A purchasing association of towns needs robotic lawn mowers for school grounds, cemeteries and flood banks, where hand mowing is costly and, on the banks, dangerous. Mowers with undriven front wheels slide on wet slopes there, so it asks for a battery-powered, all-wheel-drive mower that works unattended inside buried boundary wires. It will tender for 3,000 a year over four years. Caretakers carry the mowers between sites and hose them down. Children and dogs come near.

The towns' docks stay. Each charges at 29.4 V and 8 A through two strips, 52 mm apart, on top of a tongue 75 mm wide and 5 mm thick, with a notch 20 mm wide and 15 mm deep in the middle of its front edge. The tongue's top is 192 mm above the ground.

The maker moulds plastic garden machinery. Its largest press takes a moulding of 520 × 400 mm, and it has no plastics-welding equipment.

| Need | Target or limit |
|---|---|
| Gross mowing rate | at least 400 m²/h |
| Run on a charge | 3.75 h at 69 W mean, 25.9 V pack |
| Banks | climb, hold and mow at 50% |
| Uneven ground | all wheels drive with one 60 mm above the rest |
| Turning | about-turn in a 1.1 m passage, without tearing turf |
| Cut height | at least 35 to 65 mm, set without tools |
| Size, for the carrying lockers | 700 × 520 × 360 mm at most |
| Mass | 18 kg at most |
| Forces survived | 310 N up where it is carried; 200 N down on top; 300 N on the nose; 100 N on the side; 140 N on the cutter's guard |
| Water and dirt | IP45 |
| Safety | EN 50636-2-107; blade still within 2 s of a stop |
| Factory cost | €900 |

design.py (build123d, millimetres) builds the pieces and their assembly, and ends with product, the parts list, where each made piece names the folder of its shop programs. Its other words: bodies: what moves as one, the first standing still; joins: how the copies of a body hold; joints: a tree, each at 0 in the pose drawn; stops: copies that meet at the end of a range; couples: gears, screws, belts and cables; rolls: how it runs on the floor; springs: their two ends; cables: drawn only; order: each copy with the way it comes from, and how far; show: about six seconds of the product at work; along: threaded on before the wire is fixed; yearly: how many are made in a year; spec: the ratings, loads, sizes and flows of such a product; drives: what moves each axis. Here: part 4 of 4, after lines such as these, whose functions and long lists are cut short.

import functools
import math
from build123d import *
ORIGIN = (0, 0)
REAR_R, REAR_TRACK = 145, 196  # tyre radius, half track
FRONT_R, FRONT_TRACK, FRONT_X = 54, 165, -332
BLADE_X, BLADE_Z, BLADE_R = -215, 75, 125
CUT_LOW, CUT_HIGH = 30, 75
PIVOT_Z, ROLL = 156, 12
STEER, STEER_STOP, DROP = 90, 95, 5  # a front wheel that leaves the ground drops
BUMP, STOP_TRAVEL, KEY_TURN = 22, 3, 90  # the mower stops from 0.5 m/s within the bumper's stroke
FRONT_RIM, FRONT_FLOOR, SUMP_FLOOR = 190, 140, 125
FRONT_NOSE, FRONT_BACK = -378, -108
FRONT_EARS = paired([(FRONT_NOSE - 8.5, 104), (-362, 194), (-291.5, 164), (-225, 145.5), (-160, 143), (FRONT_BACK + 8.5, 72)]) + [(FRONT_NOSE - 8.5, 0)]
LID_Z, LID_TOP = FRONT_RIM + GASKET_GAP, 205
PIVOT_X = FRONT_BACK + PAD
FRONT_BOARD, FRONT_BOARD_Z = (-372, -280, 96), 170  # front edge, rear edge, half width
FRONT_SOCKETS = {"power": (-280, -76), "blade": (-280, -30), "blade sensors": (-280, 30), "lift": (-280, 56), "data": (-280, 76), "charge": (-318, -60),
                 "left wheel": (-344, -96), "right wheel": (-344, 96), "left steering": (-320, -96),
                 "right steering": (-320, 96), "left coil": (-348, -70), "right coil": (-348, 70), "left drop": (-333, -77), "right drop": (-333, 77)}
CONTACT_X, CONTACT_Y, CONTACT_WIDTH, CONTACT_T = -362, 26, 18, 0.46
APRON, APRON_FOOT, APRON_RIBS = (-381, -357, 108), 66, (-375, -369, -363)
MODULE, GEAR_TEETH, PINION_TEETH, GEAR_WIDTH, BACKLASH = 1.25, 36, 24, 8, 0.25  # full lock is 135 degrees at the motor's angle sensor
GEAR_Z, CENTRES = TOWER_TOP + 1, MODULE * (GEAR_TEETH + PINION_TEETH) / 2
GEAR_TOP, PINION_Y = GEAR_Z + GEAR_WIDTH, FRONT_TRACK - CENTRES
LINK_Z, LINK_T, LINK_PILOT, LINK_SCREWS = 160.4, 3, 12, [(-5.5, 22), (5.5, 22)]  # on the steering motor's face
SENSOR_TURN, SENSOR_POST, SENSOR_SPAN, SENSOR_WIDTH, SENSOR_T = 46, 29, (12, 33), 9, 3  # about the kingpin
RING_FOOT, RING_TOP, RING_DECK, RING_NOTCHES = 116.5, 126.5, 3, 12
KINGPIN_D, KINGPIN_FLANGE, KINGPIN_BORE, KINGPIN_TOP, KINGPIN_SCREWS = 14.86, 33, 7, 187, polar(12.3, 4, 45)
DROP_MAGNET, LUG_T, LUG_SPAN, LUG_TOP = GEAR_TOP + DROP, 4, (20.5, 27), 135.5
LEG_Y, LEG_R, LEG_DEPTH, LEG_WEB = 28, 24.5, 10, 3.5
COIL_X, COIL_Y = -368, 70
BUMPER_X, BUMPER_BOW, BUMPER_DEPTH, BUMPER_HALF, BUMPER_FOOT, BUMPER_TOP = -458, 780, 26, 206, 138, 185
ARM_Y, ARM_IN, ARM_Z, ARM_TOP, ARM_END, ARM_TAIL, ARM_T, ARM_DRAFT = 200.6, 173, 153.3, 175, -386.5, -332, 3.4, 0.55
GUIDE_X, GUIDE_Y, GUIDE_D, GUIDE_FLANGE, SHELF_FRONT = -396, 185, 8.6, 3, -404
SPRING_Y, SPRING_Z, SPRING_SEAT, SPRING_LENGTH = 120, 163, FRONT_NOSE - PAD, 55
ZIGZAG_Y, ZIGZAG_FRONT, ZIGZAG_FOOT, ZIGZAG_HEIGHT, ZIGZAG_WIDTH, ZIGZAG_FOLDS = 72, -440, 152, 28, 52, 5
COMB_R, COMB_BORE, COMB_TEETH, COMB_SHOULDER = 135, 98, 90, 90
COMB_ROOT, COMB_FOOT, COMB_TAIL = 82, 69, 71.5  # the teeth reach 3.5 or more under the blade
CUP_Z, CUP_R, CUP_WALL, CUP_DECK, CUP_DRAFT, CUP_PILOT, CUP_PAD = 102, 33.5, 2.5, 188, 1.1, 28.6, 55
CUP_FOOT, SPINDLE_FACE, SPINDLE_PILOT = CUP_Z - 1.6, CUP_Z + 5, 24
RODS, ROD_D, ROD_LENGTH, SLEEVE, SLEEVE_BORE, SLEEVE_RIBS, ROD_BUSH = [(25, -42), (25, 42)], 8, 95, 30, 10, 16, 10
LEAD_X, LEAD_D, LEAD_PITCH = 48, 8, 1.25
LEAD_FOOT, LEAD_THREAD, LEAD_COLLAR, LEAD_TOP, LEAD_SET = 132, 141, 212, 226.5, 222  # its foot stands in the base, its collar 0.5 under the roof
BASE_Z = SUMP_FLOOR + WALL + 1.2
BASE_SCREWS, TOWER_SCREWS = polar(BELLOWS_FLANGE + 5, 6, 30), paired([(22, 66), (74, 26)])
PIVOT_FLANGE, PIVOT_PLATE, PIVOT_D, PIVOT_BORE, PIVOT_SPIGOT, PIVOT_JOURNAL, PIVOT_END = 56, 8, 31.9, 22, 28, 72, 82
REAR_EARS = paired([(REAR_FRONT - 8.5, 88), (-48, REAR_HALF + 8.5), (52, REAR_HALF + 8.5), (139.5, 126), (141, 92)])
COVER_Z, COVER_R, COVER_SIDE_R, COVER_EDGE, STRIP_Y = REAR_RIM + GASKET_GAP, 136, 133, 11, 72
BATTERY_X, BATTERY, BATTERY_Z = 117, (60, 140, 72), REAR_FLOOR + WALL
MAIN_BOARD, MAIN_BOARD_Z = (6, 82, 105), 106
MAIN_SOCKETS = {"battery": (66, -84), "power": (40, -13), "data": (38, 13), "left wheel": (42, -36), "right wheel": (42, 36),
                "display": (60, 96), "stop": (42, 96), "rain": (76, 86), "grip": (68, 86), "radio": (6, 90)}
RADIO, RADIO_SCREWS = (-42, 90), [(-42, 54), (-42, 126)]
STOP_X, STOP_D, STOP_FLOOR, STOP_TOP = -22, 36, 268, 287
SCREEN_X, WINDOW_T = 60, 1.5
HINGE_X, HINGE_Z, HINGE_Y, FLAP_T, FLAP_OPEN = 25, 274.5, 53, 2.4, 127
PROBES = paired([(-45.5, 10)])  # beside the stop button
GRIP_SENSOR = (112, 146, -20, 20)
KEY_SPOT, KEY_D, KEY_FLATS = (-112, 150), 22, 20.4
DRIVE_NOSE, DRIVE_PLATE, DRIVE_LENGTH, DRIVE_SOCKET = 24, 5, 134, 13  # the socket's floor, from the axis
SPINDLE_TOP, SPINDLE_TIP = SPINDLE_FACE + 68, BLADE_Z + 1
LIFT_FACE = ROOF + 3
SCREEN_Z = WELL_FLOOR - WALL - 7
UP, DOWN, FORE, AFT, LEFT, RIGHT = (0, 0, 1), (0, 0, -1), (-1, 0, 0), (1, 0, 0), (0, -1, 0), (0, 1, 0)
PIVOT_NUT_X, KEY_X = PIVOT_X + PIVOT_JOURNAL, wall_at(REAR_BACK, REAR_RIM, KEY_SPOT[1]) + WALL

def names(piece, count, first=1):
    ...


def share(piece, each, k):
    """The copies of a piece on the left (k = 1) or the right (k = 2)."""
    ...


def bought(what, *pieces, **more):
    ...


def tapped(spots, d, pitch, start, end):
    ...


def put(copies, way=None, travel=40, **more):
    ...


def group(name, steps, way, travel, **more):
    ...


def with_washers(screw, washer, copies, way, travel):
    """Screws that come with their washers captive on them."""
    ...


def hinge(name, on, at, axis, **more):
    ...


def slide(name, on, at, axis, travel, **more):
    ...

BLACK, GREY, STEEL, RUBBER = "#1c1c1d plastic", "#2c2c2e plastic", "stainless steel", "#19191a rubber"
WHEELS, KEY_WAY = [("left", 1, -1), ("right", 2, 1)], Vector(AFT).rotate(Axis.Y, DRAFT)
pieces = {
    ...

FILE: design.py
    **bought("ISO4762 M3x8", "Link screw", "Nut screw", finish=STEEL), **bought("ISO4762 M4x12", "Drive screw", finish=STEEL),
    **bought("ISO4762 M5x12", "Pivot screw", finish=STEEL), **bought("ISO4762 M5x16", "Housing screw", finish=STEEL),
    **bought("ISO4026 M3x4", "Set screw", finish=STEEL),
    **bought("ISO7380 M4x16", "Rain probe", "Contact screw", finish=STEEL), **bought("ISO7380 M4x8", "Kingpin screw", "Shield screw", finish=STEEL),
    **bought("ISO7380 M4x10", "Motor screw", "Boss screw", finish=STEEL), **bought("ISO7380 M5x8", "Blade screw", finish=STEEL),
    **bought("ISO7380 M5x16", "Front wheel screw", finish=STEEL), **bought("ISO7380 M6x16", "Rear wheel screw", finish=STEEL),
    **bought("INSERT M4x8", "Drive insert", "Probe insert", "Contact insert"), **bought("INSERT M5x10", "Housing insert"),
    **bought("ISO10511 M4", "Guide nut", finish=STEEL),
    **bought("terminal nut M4 with a captive spring washer", "Probe nut", "Contact nut", finish="brass", material="brass", threads=tapped([ORIGIN], 4, 0.7, 1, 4.2)),
    **bought("thin nut M12x1 with a self-locking patch", "Kingpin nut", finish=STEEL, material=STEEL, threads=tapped([ORIGIN], 12, 1, 0, 6)),
    **bought("ISO4026 M4x5", "Pinion screw", finish=STEEL), **bought("panel nut M16x1", "Switch nut", finish="brass", material="brass", threads=tapped([ORIGIN], 16, 1, 0, 3)),
    **bought("wide washer DIN 9021 5.3, captive", "Front wheel washer", finish=STEEL, material=STEEL),
    **bought("wide washer DIN 9021 6.4, captive", "Rear wheel washer", finish=STEEL, material=STEEL),
    **bought("thick washer DIN 7349 4.3, captive", "Boss washer", finish=STEEL, material=STEEL),
}

bodies = {
    "rear": ["Rear tub-1"],
    "front": [*(f"{piece}-1" for piece in ("Front tub", "Front gasket", "Front lid", "Hood", "Front board",
                                           "Left guard", "Right guard", "Cross member", "Pivot", "Pivot nut",
                                           "Spigot seal", "Lift base", "Lift tower", "Lift gearmotor", "Bellows")),
              *(copy for piece in ("Charging contact", "Contact screw", "Contact insert", "Contact nut", "Guide nut", "Steering link", "Lift sensor", "Sensor screw",
                                   "Tower seal", "Pickup coil", "Zigzag spring", "Bumper spring", "Guide bush", "Guide screw",
                                   "Coil cable seal", "Steering gearmotor", "Guide rod", "Lift motor screw") for copy in names(piece, 2)),
              *(copy for piece in ("Pivot screw", "Pivot washer", "Guard screw", "Bearing outer ring", "Tower screw", "Link screw") for copy in names(piece, 4)),
              *names("Lid screw", len(FRONT_EARS)), *names("Hood screw", 3), *names("Front board screw", 6),
              *names("Cross member screw", 8), *names("Steering screw", 8), *names("Base screw", len(BASE_SCREWS))],
    "bumper": ["Bumper-1", *names("Bumper magnet", 2)],
    "lift": ["Motor cup-1", "Motor seal-1", "Blade motor-1", "Blade shield-1", "Blade comb-1", "Lift nut-1", *names("Nut screw", 2), *names("Comb screw", 8),
             *(copy for piece in ("Rod bush", "Motor screw", "Shield screw") for copy in names(piece, 4))],
    "lead screw": ["Lead screw-1", "Lift output-1", "Set screw-1"],
    "blade": ["Blade-1", "Blade boss-1", "Blade shaft-1", "Boss washer-1", "Boss screw-1", *names("Blade screw", 4)],
    "flap": ["Display flap-1", *names("Hinge pin", 2)],
    "stop button": ["Stop button-1", "Stop plunger-1"],
    "key": ["Key-1"],
}
joints = [
    hinge("front", "rear", (PIVOT_X + PIVOT_JOURNAL / 2, 0, PIVOT_Z), AFT, range=[-ROLL, ROLL], holds_by="load",
          lifted=True),  # uneven ground rolls it, with all wheels down
    slide("bumper", "front", (GUIDE_X, 0, ARM_Z), AFT, [0, BUMP]),
    slide("lift", "front", (BLADE_X + RODS[0][0], 0, CUP_DECK + SLEEVE / 2), UP, [CUT_LOW - BLADE_Z, CUT_HIGH - BLADE_Z]),
    hinge("lead screw", "front", (BLADE_X + LEAD_X, 0, LEAD_TOP), UP),
    hinge("blade", "lift", (BLADE_X, 0, SPINDLE_FACE), DOWN),
    hinge("flap", "rear", (HINGE_X, 0, HINGE_Z), LEFT, range=[0, FLAP_OPEN], holds_by="hand"),
    slide("stop button", "rear", (STOP_X, 0, STOP_FLOOR), DOWN, [0, STOP_TRAVEL]),
    hinge("key", "rear", (KEY_X, *KEY_SPOT), KEY_WAY, range=[0, KEY_TURN], holds_by=["Key switch-1", "Key-1"]),
]
joins = [
    ["Display window-1", "Rear cover-1", "glue"], ["Battery pad-1", "Battery strap-1", "glue"],
    ["Stop button-1", "Stop plunger-1", "glue"], ["Vent-1", "Rear tub-1", "glue"],
    ["Touch display-1", "Display window-1", "glue"], ["Grip sensor-1", "Rear cover-1", "glue"],
    ["Front gasket-1", "Front tub-1", "glue"], ["Rear gasket-1", "Rear tub-1", "glue"],
    *(join for k in (1, 2) for join in (
        [f"Roll buffer-{k}", "Pivot housing-1", "press"], [f"Hinge pin-{k}", "Display flap-1", "press"],
        ["Bumper-1", f"Bumper magnet-{k}", "stake"], [f"Pickup coil-{k}", "Cross member-1", "glue"],
        [f"Rear cap-{k}", f"Rear disc-{k}", "snap"], [f"Front cap-{k}", f"Front hub-{k}", "snap"],
        [f"Front tyre-{k}", f"Front hub-{k}", "press"], [f"Front tyre-{k}", f"Front hub-{k}", "glue"],
        [f"Coil cable seal-{k}", "Front tub-1", "press"], [f"Kingpin cable seal-{k}", f"Kingpin-{k}", "press"],
        [f"Quill clip-{k}", f"Steering gear-{k}", "snap"])),
    *([copy, seat, "press"] for piece, count, seat in (
        ("Bearing outer ring", 4, "Cross member-1"), ("Rod bush", 4, "Motor cup-1"), ("Drive insert", 8, "Rear tub-1"),
        ("Housing insert", 4, "Pivot housing-1"), ("Probe insert", 2, "Rear cover-1"), ("Contact insert", 2, "Front lid-1")) for copy in names(piece, count)),
    *([inner, f"Steering gear-{k}", "press"] for k in (1, 2) for inner in share("Bearing inner ring", 2, k)),
]
couples = [{"follows": "lead screw", "drive": "lift", "ratio": -360 / LEAD_PITCH, "between": ["Lead screw-1", "Lift nut-1"]}]
drives = [
    {"joint": "blade", "by": ["Blade motor-1", "Blade shaft-1"], "rated": 0.35, "peak": 0.55, "speed": 18000},
    {"joint": "lift", "by": ["Lift gearmotor-1", "Lift output-1"], "rated": 100, "peak": 250, "speed": 3},
]
springs = [{"copy": "Bellows-1", "from": ["front", [BLADE_X, 0, BASE_Z]],
            "to": ["lift", [BLADE_X, 0, CUP_Z]]}]  # a seal that folds with the lift and is no spring
stops = [
    {"joint": "front", "at": ROLL, "between": ["Front tub-1", "Roll buffer-1"]},
    {"joint": "front", "at": -ROLL, "between": ["Front tub-1", "Roll buffer-2"]},
    {"joint": "bumper", "at": 0, "between": ["Bumper-1", "Guide bush-1"]}, {"joint": "bumper", "at": BUMP, "between": ["Bumper-1", "Cross member-1"]},
    *({"joint": "flap", "at": at, "between": ["Display flap-1", "Rear cover-1"]} for at in (0, FLAP_OPEN)),
]
for side, k, way in WHEELS:
    kingpin_y = way * FRONT_TRACK
    bodies |= {
        f"{side} rear wheel": [*(f"{piece}-{k}" for piece in ("Rear output", "Rear disc", "Rear tyre", "Rear rim", "Rear wheel washer", "Rear wheel screw", "Rear cap")), *share("Rim screw", 8, k)],
        f"{side} steering": [f"Steering gear-{k}", f"Quill clip-{k}", *share("Bearing inner ring", 2, k)],
        f"{side} drop": [*(f"{piece}-{k}" for piece in ("Kingpin", "Wheel carrier", "Front gearmotor", "Drop magnet", "Kingpin nut", "Kingpin cable seal", "Cable guard", "Cable guard screw")),
                         *share("Kingpin screw", 4, k), *share("Carrier screw", 4, k)],
        f"{side} pinion": [f"Steering output-{k}", f"Steering pinion-{k}", f"Pinion screw-{k}"],
        f"{side} front wheel": [f"{piece}-{k}" for piece in ("Front output", "Front hub", "Front tyre", "Front wheel washer", "Front wheel screw", "Front cap")],
    }
    joints += [
        hinge(f"{side} rear wheel", "rear", (0, way * REAR_TRACK, REAR_R), LEFT),
        hinge(f"{side} steering", "front", (FRONT_X, kingpin_y, FRONT_FLOOR), UP, range=[-STEER, STEER]),
        hinge(f"{side} pinion", "front", (FRONT_X, way * PINION_Y, GEAR_Z), UP),
        slide(f"{side} drop", f"{side} steering", (FRONT_X, kingpin_y, FRONT_FLOOR), DOWN, [0, DROP], holds_by="load", lifted=True),
        hinge(f"{side} front wheel", f"{side} drop", (FRONT_X, kingpin_y, FRONT_R), LEFT),
    ]
    stops += [{"joint": f"{side} drop", "at": at, "between": [f"{piece}-{k}", f"Steering gear-{k}"]} for at, piece in ((0, "Kingpin"), (DROP, "Drop magnet"))]
    couples.append({"follows": f"{side} pinion", "drive": f"{side} steering", "ratio": -GEAR_TEETH / PINION_TEETH,
                    "between": [f"Steering pinion-{k}", f"Steering gear-{k}"]})
    drives += [
        {"joint": f"{side} rear wheel", "by": [f"Rear gearmotor-{k}", f"Rear output-{k}"], "rated": 7, "peak": 15, "speed": 200, "brake": True},
        {"joint": f"{side} front wheel", "by": [f"Front gearmotor-{k}", f"Front output-{k}"], "rated": 1.2, "peak": 2.5, "speed": 530},
        {"joint": f"{side} steering", "by": [f"Steering gearmotor-{k}", f"Steering output-{k}"], "rated": 1.8, "peak": 3.5, "speed": 60},
    ]
    zigzag_z = ZIGZAG_FOOT + ZIGZAG_HEIGHT / 2
    springs += [
        {"copy": f"Bumper spring-{k}", "from": ["front", [SPRING_SEAT, way * SPRING_Y, SPRING_Z]],
         "to": ["bumper", [SPRING_SEAT - SPRING_LENGTH, way * SPRING_Y, SPRING_Z]]},
        {"copy": f"Zigzag spring-{k}", "from": ["front", [SPRING_SEAT, way * ZIGZAG_Y, zigzag_z]], "to": ["bumper", [ZIGZAG_FRONT, way * ZIGZAG_Y, zigzag_z]]},
    ]


def wheel_module(k, way):
    """A steering motor on its link, then the gear, then a front wheel on its carrier and kingpin, and its lift sensor."""
    out, inward = (0, way, 0), (0, -way, 0)
    radial = Vector(-way, 0, 0).rotate(Axis.Z, 180 / PINION_TEETH)
    drive = [put([f"Steering gearmotor-{k}", f"Steering output-{k}"]), put(f"Steering link-{k}", UP, 25), put(share("Link screw", 2, k), UP, 20),
             put(f"Steering pinion-{k}", UP, 20), put(f"Pinion screw-{k}", radial, 15)]
    wheel = [put(f"Front hub-{k}"), put(f"Front tyre-{k}", out, 65)]
    module = [put(f"Wheel carrier-{k}"), put(f"Kingpin-{k}", UP, 20), put(share("Kingpin screw", 4, k), DOWN, 20), put(f"Kingpin cable seal-{k}", DOWN, 25),
              put(f"Cable guard-{k}", out, 70), put(f"Cable guard screw-{k}", DOWN, 20),
              put([f"Front gearmotor-{k}", f"Front output-{k}"], out, 50), put(share("Carrier screw", 4, k), inward, 25),
              *group(f"front wheel {k}", wheel, out, 70), *with_washers("Front wheel screw", "Front wheel washer", [k], out, 30), put(f"Front cap-{k}", out, 25)]
    return [*group(f"steering drive {k}", drive, UP, 60), put(share("Steering screw", 4, k), UP, 50), put(f"Steering gear-{k}", UP, 65), put(f"Quill clip-{k}", DOWN, 20),
            *group(f"wheel module {k}", module, DOWN, 70), put(f"Drop magnet-{k}", UP), put(f"Kingpin nut-{k}", UP), put(f"Lift sensor-{k}", UP), put(f"Sensor screw-{k}", UP)]


def rear_drive(k, way):
    """A gearmotor goes in through the wall with its seal stretched on it, and is screwed from outside."""
    out, inward = (0, way, 0), (0, -way, 0)
    motor = [put([f"Rear gearmotor-{k}", f"Rear output-{k}"]), put(f"Drive seal-{k}", inward, 140)]
    return [*group(f"rear drive {k}", motor, out, 135), put(share("Drive screw", 4, k), out)]


def rear_wheel(k, way):
    out, inward = (0, way, 0), (0, -way, 0)
    wheel = [put(f"Rear disc-{k}"), put(f"Rear tyre-{k}", inward, 70), put(f"Rear rim-{k}", inward, 50), put(share("Rim screw", 8, k), inward, 60)]
    return [put(("Left mudguard-1", "Right mudguard-1")[k - 1], out), put(share("Mudguard screw", 2, k), out, 90), *group(f"rear wheel {k}", wheel, out, 80),
            *with_washers("Rear wheel screw", "Rear wheel washer", [k], out, 45), put(f"Rear cap-{k}", out)]


def bearing(k):
    return [f"Bearing outer ring-{k}", f"Bearing inner ring-{k}"]


cross_member = [put("Cross member-1"), put(bearing(1), DOWN, 20), put(bearing(3), DOWN, 20), put(bearing(2), UP, 20), put(bearing(4), UP, 20),
                put(names("Tower seal", 2), UP, 30), put(names("Pickup coil", 2), UP, 80)]
cup = [put("Motor cup-1"), put(names("Rod bush", 2), UP, 35), put(names("Rod bush", 2, 3), UP, 15), put("Motor seal-1", UP, 120),
       put(["Blade motor-1", "Blade shaft-1"], UP, 150), put(names("Motor screw", 4), DOWN),
       put("Lift nut-1", UP), put(names("Nut screw", 2), UP), put("Lead screw-1", UP, 70)]
tower = [put("Lift tower-1"), put(["Lift gearmotor-1", "Lift output-1"], UP, 20), put(names("Lift motor screw", 2), DOWN, 110)]
front_lid = [put("Front lid-1"), put(names("Contact insert", 2), UP, 15), put(names("Charging contact", 2), path=[[0, 0, 3], [-40, 0, 0]]),
             put(names("Contact screw", 2), UP), put(names("Contact nut", 2), DOWN, 20)]
shield = [put("Blade comb-1"), put("Blade shield-1", UP, 10), put(names("Comb screw", 8), UP, 20)]
front_unit = [
    put("Front tub-1"), *group("pivot", [put("Pivot-1"), put("Spigot seal-1", FORE, 10)], AFT, 20),
    *with_washers("Pivot screw", "Pivot washer", range(1, 5), FORE, 20),
    *group("cross member", cross_member, DOWN, 60), put(names("Cross member screw", 8), DOWN, 80), *wheel_module(1, -1), *wheel_module(2, 1),
    put("Bellows-1", UP, 100), put("Lift base-1", UP, 70), put(names("Base screw", len(BASE_SCREWS)), UP, 80), put(names("Guide rod", 2), UP, 70),
    *group("cup", cup, UP, 160), *group("tower", tower, UP, 110), put(names("Tower screw", 4), UP, 110), put("Set screw-1", FORE, 30),
    put(names("Coil cable seal", 2), UP, 60), put("Front board-1", UP), put(names("Front board screw", 6), UP),
    put(names("Bumper spring", 2), FORE, 20), put(names("Zigzag spring", 2), FORE, 20),
    *group("bumper", [put("Bumper-1"), put(names("Bumper magnet", 2), AFT, 15)], FORE, 90), put(names("Guide bush", 2), UP),
    put(names("Guide screw", 2), DOWN, 25), put(names("Guide nut", 2), UP),
    put("Front gasket-1", UP, 100), *group("front lid", front_lid, UP, 100), put(names("Lid screw", len(FRONT_EARS)), UP),
    put(["Left guard-1", "Right guard-1"], DOWN, 20), put(names("Guard screw", 4), DOWN, 80),
    *group("shield", shield, DOWN, 100), put(names("Shield screw", 4), DOWN),
]
housing = [put("Pivot housing-1"), put(names("Housing insert", 4), AFT, 15), put("Housing seal-1", AFT, 35), put("Journal seal-1", FORE, 20),
           put("Pivot bush-1", FORE, 20), put("Pivot bush-2", AFT, 20), put(names("Roll buffer", 2), FORE, 20)]
bezel = [put("Display bezel-1"), put("Display flap-1", UP), put("Hinge pin-1", LEFT, 20), put("Hinge pin-2", RIGHT, 20)]
cover = [
    put("Rear cover-1"), put(names("Probe insert", 2), UP, 20), put(names("Rain probe", 2), UP), put(names("Probe nut", 2), DOWN, 90),
    put("Touch display-1", DOWN, 60), put(names("Display screw", 4), DOWN, 60), put("Display window-1", UP, 60),
    *group("bezel", bezel, UP, 60), *with_washers("Bezel screw", "Bezel washer", range(1, 5), DOWN, 60),
    put(["Stop switch-1", "Stop plunger-1"], UP), put("Switch nut-1", DOWN, 90), put("Stop button-1", UP, 20), put("Grip sensor-1", DOWN, 20),
]
order = [
    put("Rear tub-1"), put(share("Drive insert", 4, 1), LEFT, 15), put(share("Drive insert", 4, 2), RIGHT, 15),
    *group("pivot housing", housing, FORE, 50), *with_washers("Housing screw", "Housing washer", range(1, 5), AFT, 25),
    put(["Key switch-1", "Key-1"], KEY_WAY), put("Key switch nut-1", -KEY_WAY, 35),
    put("Main board-1", UP, 100), put(names("Main board screw", 5), UP, 100), put("Radio module-1", UP, 100), put(names("Radio screw", 2), UP, 100),
    *group("front unit", front_unit, FORE, 100), put("Pivot nut-1", AFT, 20),
    *rear_drive(1, -1), *rear_drive(2, 1),
    put("Battery-1", UP, 100), *group("strap", [put("Battery strap-1"), put("Battery pad-1", DOWN, 45)], UP, 60), put(names("Strap screw", 2), UP, 70),
    put("Rear gasket-1", UP), *group("cover", cover, UP, 60), put(names("Cover screw", len(REAR_EARS)), UP),
    put("Handle-1", UP), put(names("Handle screw", 2), UP), put("Vent-1", AFT, 20), put("Tail cover-1", AFT, 25), put(names("Tail screw", 2), AFT, 25),
    put("Rear guard-1", DOWN, 20), put(names("Rear guard screw", 4), DOWN, 70),
    put("Hood-1", UP, 170), put(names("Hood screw", 3), UP), *rear_wheel(1, -1), *rear_wheel(2, 1),
    put("Blade boss-1", DOWN), *with_washers("Boss screw", "Boss washer", [1], DOWN, 40), put("Blade-1", DOWN), put(names("Blade screw", 4), DOWN),
]

# Electrics
# Rails
#   battery   25.9 V from the pack through the key switch and the 20 A fuse F1 on the main board; with the key out, nothing is live
#   charge    29.4 V, 8 A from the contacts through two MOSFETs on the front board, which shut unless its processor finds a dock and a cool pack
#   armed     25.9 V, 0.5 A through the normally closed stop switch and a latch: a stop or a power-up clears it, and only a new start sets it
#   drive     25.9 V, 18.1 A peak through the 30 A relay K1, whose coil is on the armed rail; 22 ohm precharge it, and both processors
#             measure it, so that a welded contact is found before each start
#   5 V       2 A from the battery rail by a step-down converter on each board, and 3.3 V, 0.4 A from that
#   12 V      0.1 A from the battery rail for the blade's gates: after a stop its bridge brakes at 8 A, into the pack through a diode across K1
# Motors, with their peak currents; steering and lift lock themselves
#   rear wheels    3 A    main L6234 (5 A), Hall sensors to the processor     rear drive cables, Micro-Fit 10 at both ends
#   rear brakes    0.13 A beside K1's coil: springs apply them when it drops  in the rear drive cables
#   front wheels   1.3 A  front L6234 (5 A), Hall sensors to the processor    kingpin cables, Micro-Fit 8
#   blade          8 A    front IR2104 and MOSFET bridge (20 A)               blade cable, VH 3; Hall and temperature cable, PH 6
#   steering       0.5 A  front DRV8871 (3.6 A), angle sensor to the ADC      steering cables, XH 6
#   lift           0.5 A  front DRV8871 (3.6 A), encoder to the processor     lift cable, XH 6; it homes against its upper stop
# Inputs
#   stop switch: main J7, XH 2 | rain probes: main J8, PH 2 | display: main J5, XH 4 | radio: main J6, XH 4 | tilt and gyro: main BMI160
#   lift: a Hall switch at each front wheel, front PH 3 each, which opens when the wheel drops; a hand at the grip: main PH 3. Each stops the blade
#   pickup coils: front MCP6002, PH 2 each | bumper magnets: two Hall sensors on the front board
#   charging contacts: front J3, VH 2; their voltage and current go to the front processor
# Through the body joint: drive, return and charge (3 x 2.5 mm2, Mega-Fit 4, 23 A a pin), and stop line, return and CAN (4 x 0.34 mm2, XH 4)
# Cables are drawn without their plugs, ring lugs and ties; those through a kingpin or a cable seal get their plugs after threading


def cable(d, *through, colour="black"):
    return {"d": d, "finish": f"{colour} rubber", "through": [[body, list(point), list(way)] for body, point, way in through]}


def main_plug(socket, height, shift=(0, 0)):
    x, y = MAIN_SOCKETS[socket]
    return "rear", (x + shift[0], y + shift[1], MAIN_BOARD_Z + 1.6 + height), DOWN


def front_plug(socket, way, height, shift=(0, 0)):
    """A cable's end in the mouth of its socket."""
    x, y = FRONT_SOCKETS[socket]
    return "front", (x + shift[0], y + shift[1], FRONT_BOARD_Z + 1.6 + height), way


def joint_cable(d, socket, side, plug_height, height):
    y, lane = side * 4.5, FRONT_SOCKETS[socket][1]
    start = main_plug(socket, plug_height)
    return cable(d, (*start[:2], UP), ("rear", (7, y, PIVOT_Z), FORE), ("rear", (PIVOT_X + PIVOT_END + 2, y, PIVOT_Z), FORE),
                 ("front", (FRONT_BACK - 4, y, PIVOT_Z), FORE),
                 ("front", (-140, side * 32, PIVOT_Z + 2), (0, side, 0)), ("front", (-178, lane, 164), FORE), front_plug(socket, FORE, height))


def blade_cable(d, socket, side):
    y = FRONT_SOCKETS[socket][1]
    return cable(d, ("lift", (BLADE_X - 4, side * 8, SPINDLE_TOP), UP), ("lift", (BLADE_X - 4, side * 8, CUP_DECK + 18), UP),
                 ("front", (BLADE_X - 23, (side * 8 + y) / 2, CUP_DECK + 40), (-38, y - side * 8, 0)),
                 ("front", (BLADE_X - 42, y, CUP_DECK + 18), DOWN), front_plug(socket, FORE, 4))


PACK_FACE, PACK_LEADS, LIFT_X, KEY_LEADS = BATTERY_X - BATTERY[0] / 2, 156, BLADE_X + LEAD_X, KEY_X - 32
cables = [
    cable(3.4, ("rear", (PACK_FACE, -59, PACK_LEADS), FORE), ("rear", (PACK_FACE - 24, -84, PACK_LEADS + 4), LEFT),
          ("rear", (KEY_LEADS, KEY_SPOT[0], KEY_SPOT[1] + 5), AFT), colour="red"),
    cable(3.4, ("rear", (KEY_LEADS, KEY_SPOT[0], KEY_SPOT[1] - 4), FORE), main_plug("battery", 14, (2.85, -2.85)), colour="red"),
    *(cable(d, ("rear", (PACK_FACE, y - 56, PACK_LEADS + z), FORE), main_plug("battery", 14, (x, y)), colour=colour)
      for d, x, y, z, colour in ((3.4, 2.85, 2.85, 0, "black"), (2, -2.85, 0, 6, "white"))),
    joint_cable(8, "power", -1, 14, 7), joint_cable(5, "data", 1, 7, 3),
    cable(2.5, ("rear", (GRIP_SENSOR[0], 0, COVER_Z - 1.5), FORE), ("rear", (PACK_FACE - 10, 45, COVER_Z - 8), (-0.4, 0.9, -0.2)), main_plug("grip", 6), colour="grey"),
    cable(4, ("rear", (SCREEN_X, 25, SCREEN_Z - 1.6), DOWN), ("rear", (SCREEN_X - 12, 55, 172), DOWN), main_plug("display", 7)),
    cable(3, ("rear", (STOP_X, 0, STOP_FLOOR - 24), DOWN), ("rear", (0, 30, 205), (0.6, 0.7, -0.4)),
          ("rear", (34, 84, 165), DOWN), main_plug("stop", 7), colour="red"),
    cable(4, ("rear", (RADIO[0] + 17, RADIO[1], MAIN_BOARD_Z + 6), AFT), ("rear", (MAIN_BOARD[0] - 3, MAIN_SOCKETS["radio"][1], MAIN_BOARD_Z + 4.6), AFT)),
    blade_cable(4.5, "blade", -1), blade_cable(3.5, "blade sensors", 1),
    cable(3, ("front", (LIFT_X - 6, 16, LIFT_FACE + 38), DOWN), ("front", (LIFT_X - 6, 16, LIFT_FACE + 14), DOWN),
          ("front", (LIFT_X - 17, 16, LIFT_FACE + 3.5), FORE),
          ("front", (LIFT_X - 42, 40, LIFT_FACE + 2), (-0.6, 0.7, -0.3)), ("front", (BLADE_X - 20, 58, 200), DOWN), front_plug("lift", FORE, 3)),
]
for side, k, way in WHEELS:
    inward, outward, dropping, steering = (0, -way, 0), (0, way, 0), f"{side} drop", f"{side} steering"
    kingpin_y, groove, run = way * FRONT_TRACK, way * (FRONT_TRACK - LEG_Y - 4.3), RING_TOP - 5.9
    lead_out = Vector(-way, 0, 0).rotate(Axis.Z, SENSOR_TURN)
    cables += [
        cable(5, ("rear", (DRIVE_SOCKET, MAIN_SOCKETS[f"{side} wheel"][1], REAR_R), AFT), main_plug(f"{side} wheel", 9)),
        cable(1.5, ("rear", (PROBES[0][0] - 4, PROBES[k - 1][1], STOP_FLOOR - 10), DOWN), ("rear", (-20, 40 + way, 205), (0.7, 0.6, -0.4)),
              ("rear", (60, 76 + way, 170), (0.7, 0.2, -0.7)), main_plug("rain", 6, (0, way)), colour="blue"),
        cable(3.5, (dropping, (FRONT_X, groove, FRONT_R + 3), UP), (dropping, (FRONT_X, groove, run - 10.7), UP),
              (dropping, (FRONT_X, groove + way * 10.7, run), outward), (dropping, (FRONT_X, kingpin_y - way * 10.7, run), outward),
              (dropping, (FRONT_X, kingpin_y, run + 10.7), UP), (dropping, (FRONT_X, kingpin_y, KINGPIN_TOP - 30), UP),
              ("front", (FRONT_X, kingpin_y, KINGPIN_TOP), UP), ("front", (FRONT_X, kingpin_y - way * 11.5, KINGPIN_TOP + 11.5), inward),
              front_plug(f"{side} wheel", inward, 4)),
        cable(3, ("front", (FRONT_SOCKETS[steering][0], way * (FRONT_BOARD[2] + 15), LINK_Z), UP), front_plug(steering, inward, 3)),
        cable(2.5, ("front", Vector(FRONT_X, kingpin_y, DROP_MAGNET + SENSOR_T / 2) + lead_out * SENSOR_SPAN[1], lead_out),
              ("front", (FRONT_X - way * 24, way * 112, LID_TOP - 13), inward), front_plug(dropping, DOWN, 6), colour="grey"),
        cable(3.5, ("front", (COIL_X, way * COIL_Y, APRON_FOOT + 48), UP), ("front", (COIL_X, way * COIL_Y, FRONT_BOARD_Z + 11), UP),
              ("front", (COIL_X + 11, way * COIL_Y, FRONT_BOARD_Z + 22), AFT), ("front", (COIL_X + 22, way * COIL_Y, FRONT_BOARD_Z + 11), DOWN),
              front_plug(f"{side} coil", DOWN, 6, (2, 0)), colour="grey"),
        cable(2.4, ("front", (CONTACT_X + 3.5, way * CONTACT_Y, LID_TOP - 10), AFT), ("front", (FRONT_X + 9 + way * 3, -44, LID_TOP - 9), LEFT),
              front_plug("charge", DOWN, 10, (0, way * 2)), colour=("red", "black")[k - 1]),
    ]

product = {
    "name": "All-wheel-drive robotic lawn mower",
    "yearly": 3000,
    "pieces": pieces,
    "bodies": bodies,
    "joins": joins,
    "joints": joints,
    "couples": couples,
    "drives": drives,
    "springs": springs,
    "stops": stops,
    "rolls": {"along": [-1, 0, 0], "wheels": [[f"{side} {end} wheel", f"{end.title()} tyre-{k}"] for side, k, _ in WHEELS for end in ("rear", "front")]},
    "cables": cables,
    "order": order,
    "show": [
        {"move": {"lift": -30, "blade": 720}, "seconds": 1},
        {"move": {"roll": 500, "blade": 2880}, "seconds": 1.6, "steady": True},
        {"move": {"bumper": BUMP, "blade": 3240}, "seconds": 0.3},
        {"move": {"roll": 250, "bumper": 0, "blade": 4320}, "seconds": 0.9},
        {"move": {"left steering": 60, "right steering": 60, "blade": 5400}, "seconds": 0.8},
        {"move": {"left steering": -40, "right steering": -40, "front": 8, "blade": 6480}, "seconds": 0.9},
        {"move": {"left steering": 0, "right steering": 0, "front": 0, "lift": 0, "blade": 7200}, "seconds": 0.8},
    ],
    "spec": {"size": [635, 464, 320], "grams": 15800, "volts": 25.9, "watts": 69, "ip": 45, "run_hours": 3.75,
             "loads": [{"on": "Handle-1", "newtons": 310, "way": list(UP)}, {"on": "Hood-1", "newtons": 200, "way": list(DOWN)},
                       {"on": "Bumper-1", "newtons": 300, "way": list(AFT), "at": [BUMPER_X, 0, SPRING_Z]},
                       {"on": "Left guard-1", "newtons": 100, "way": list(RIGHT)},
                       {"on": "Blade comb-1", "newtons": 140, "way": list(AFT), "at": [BLADE_X - COMB_R, 0, COMB_ROOT]},
                       {"joint": "flap", "newtons": 50}, {"joint": "left rear wheel", "newton_metres": 15}, {"joint": "left steering", "newton_metres": 3.5}]},
}
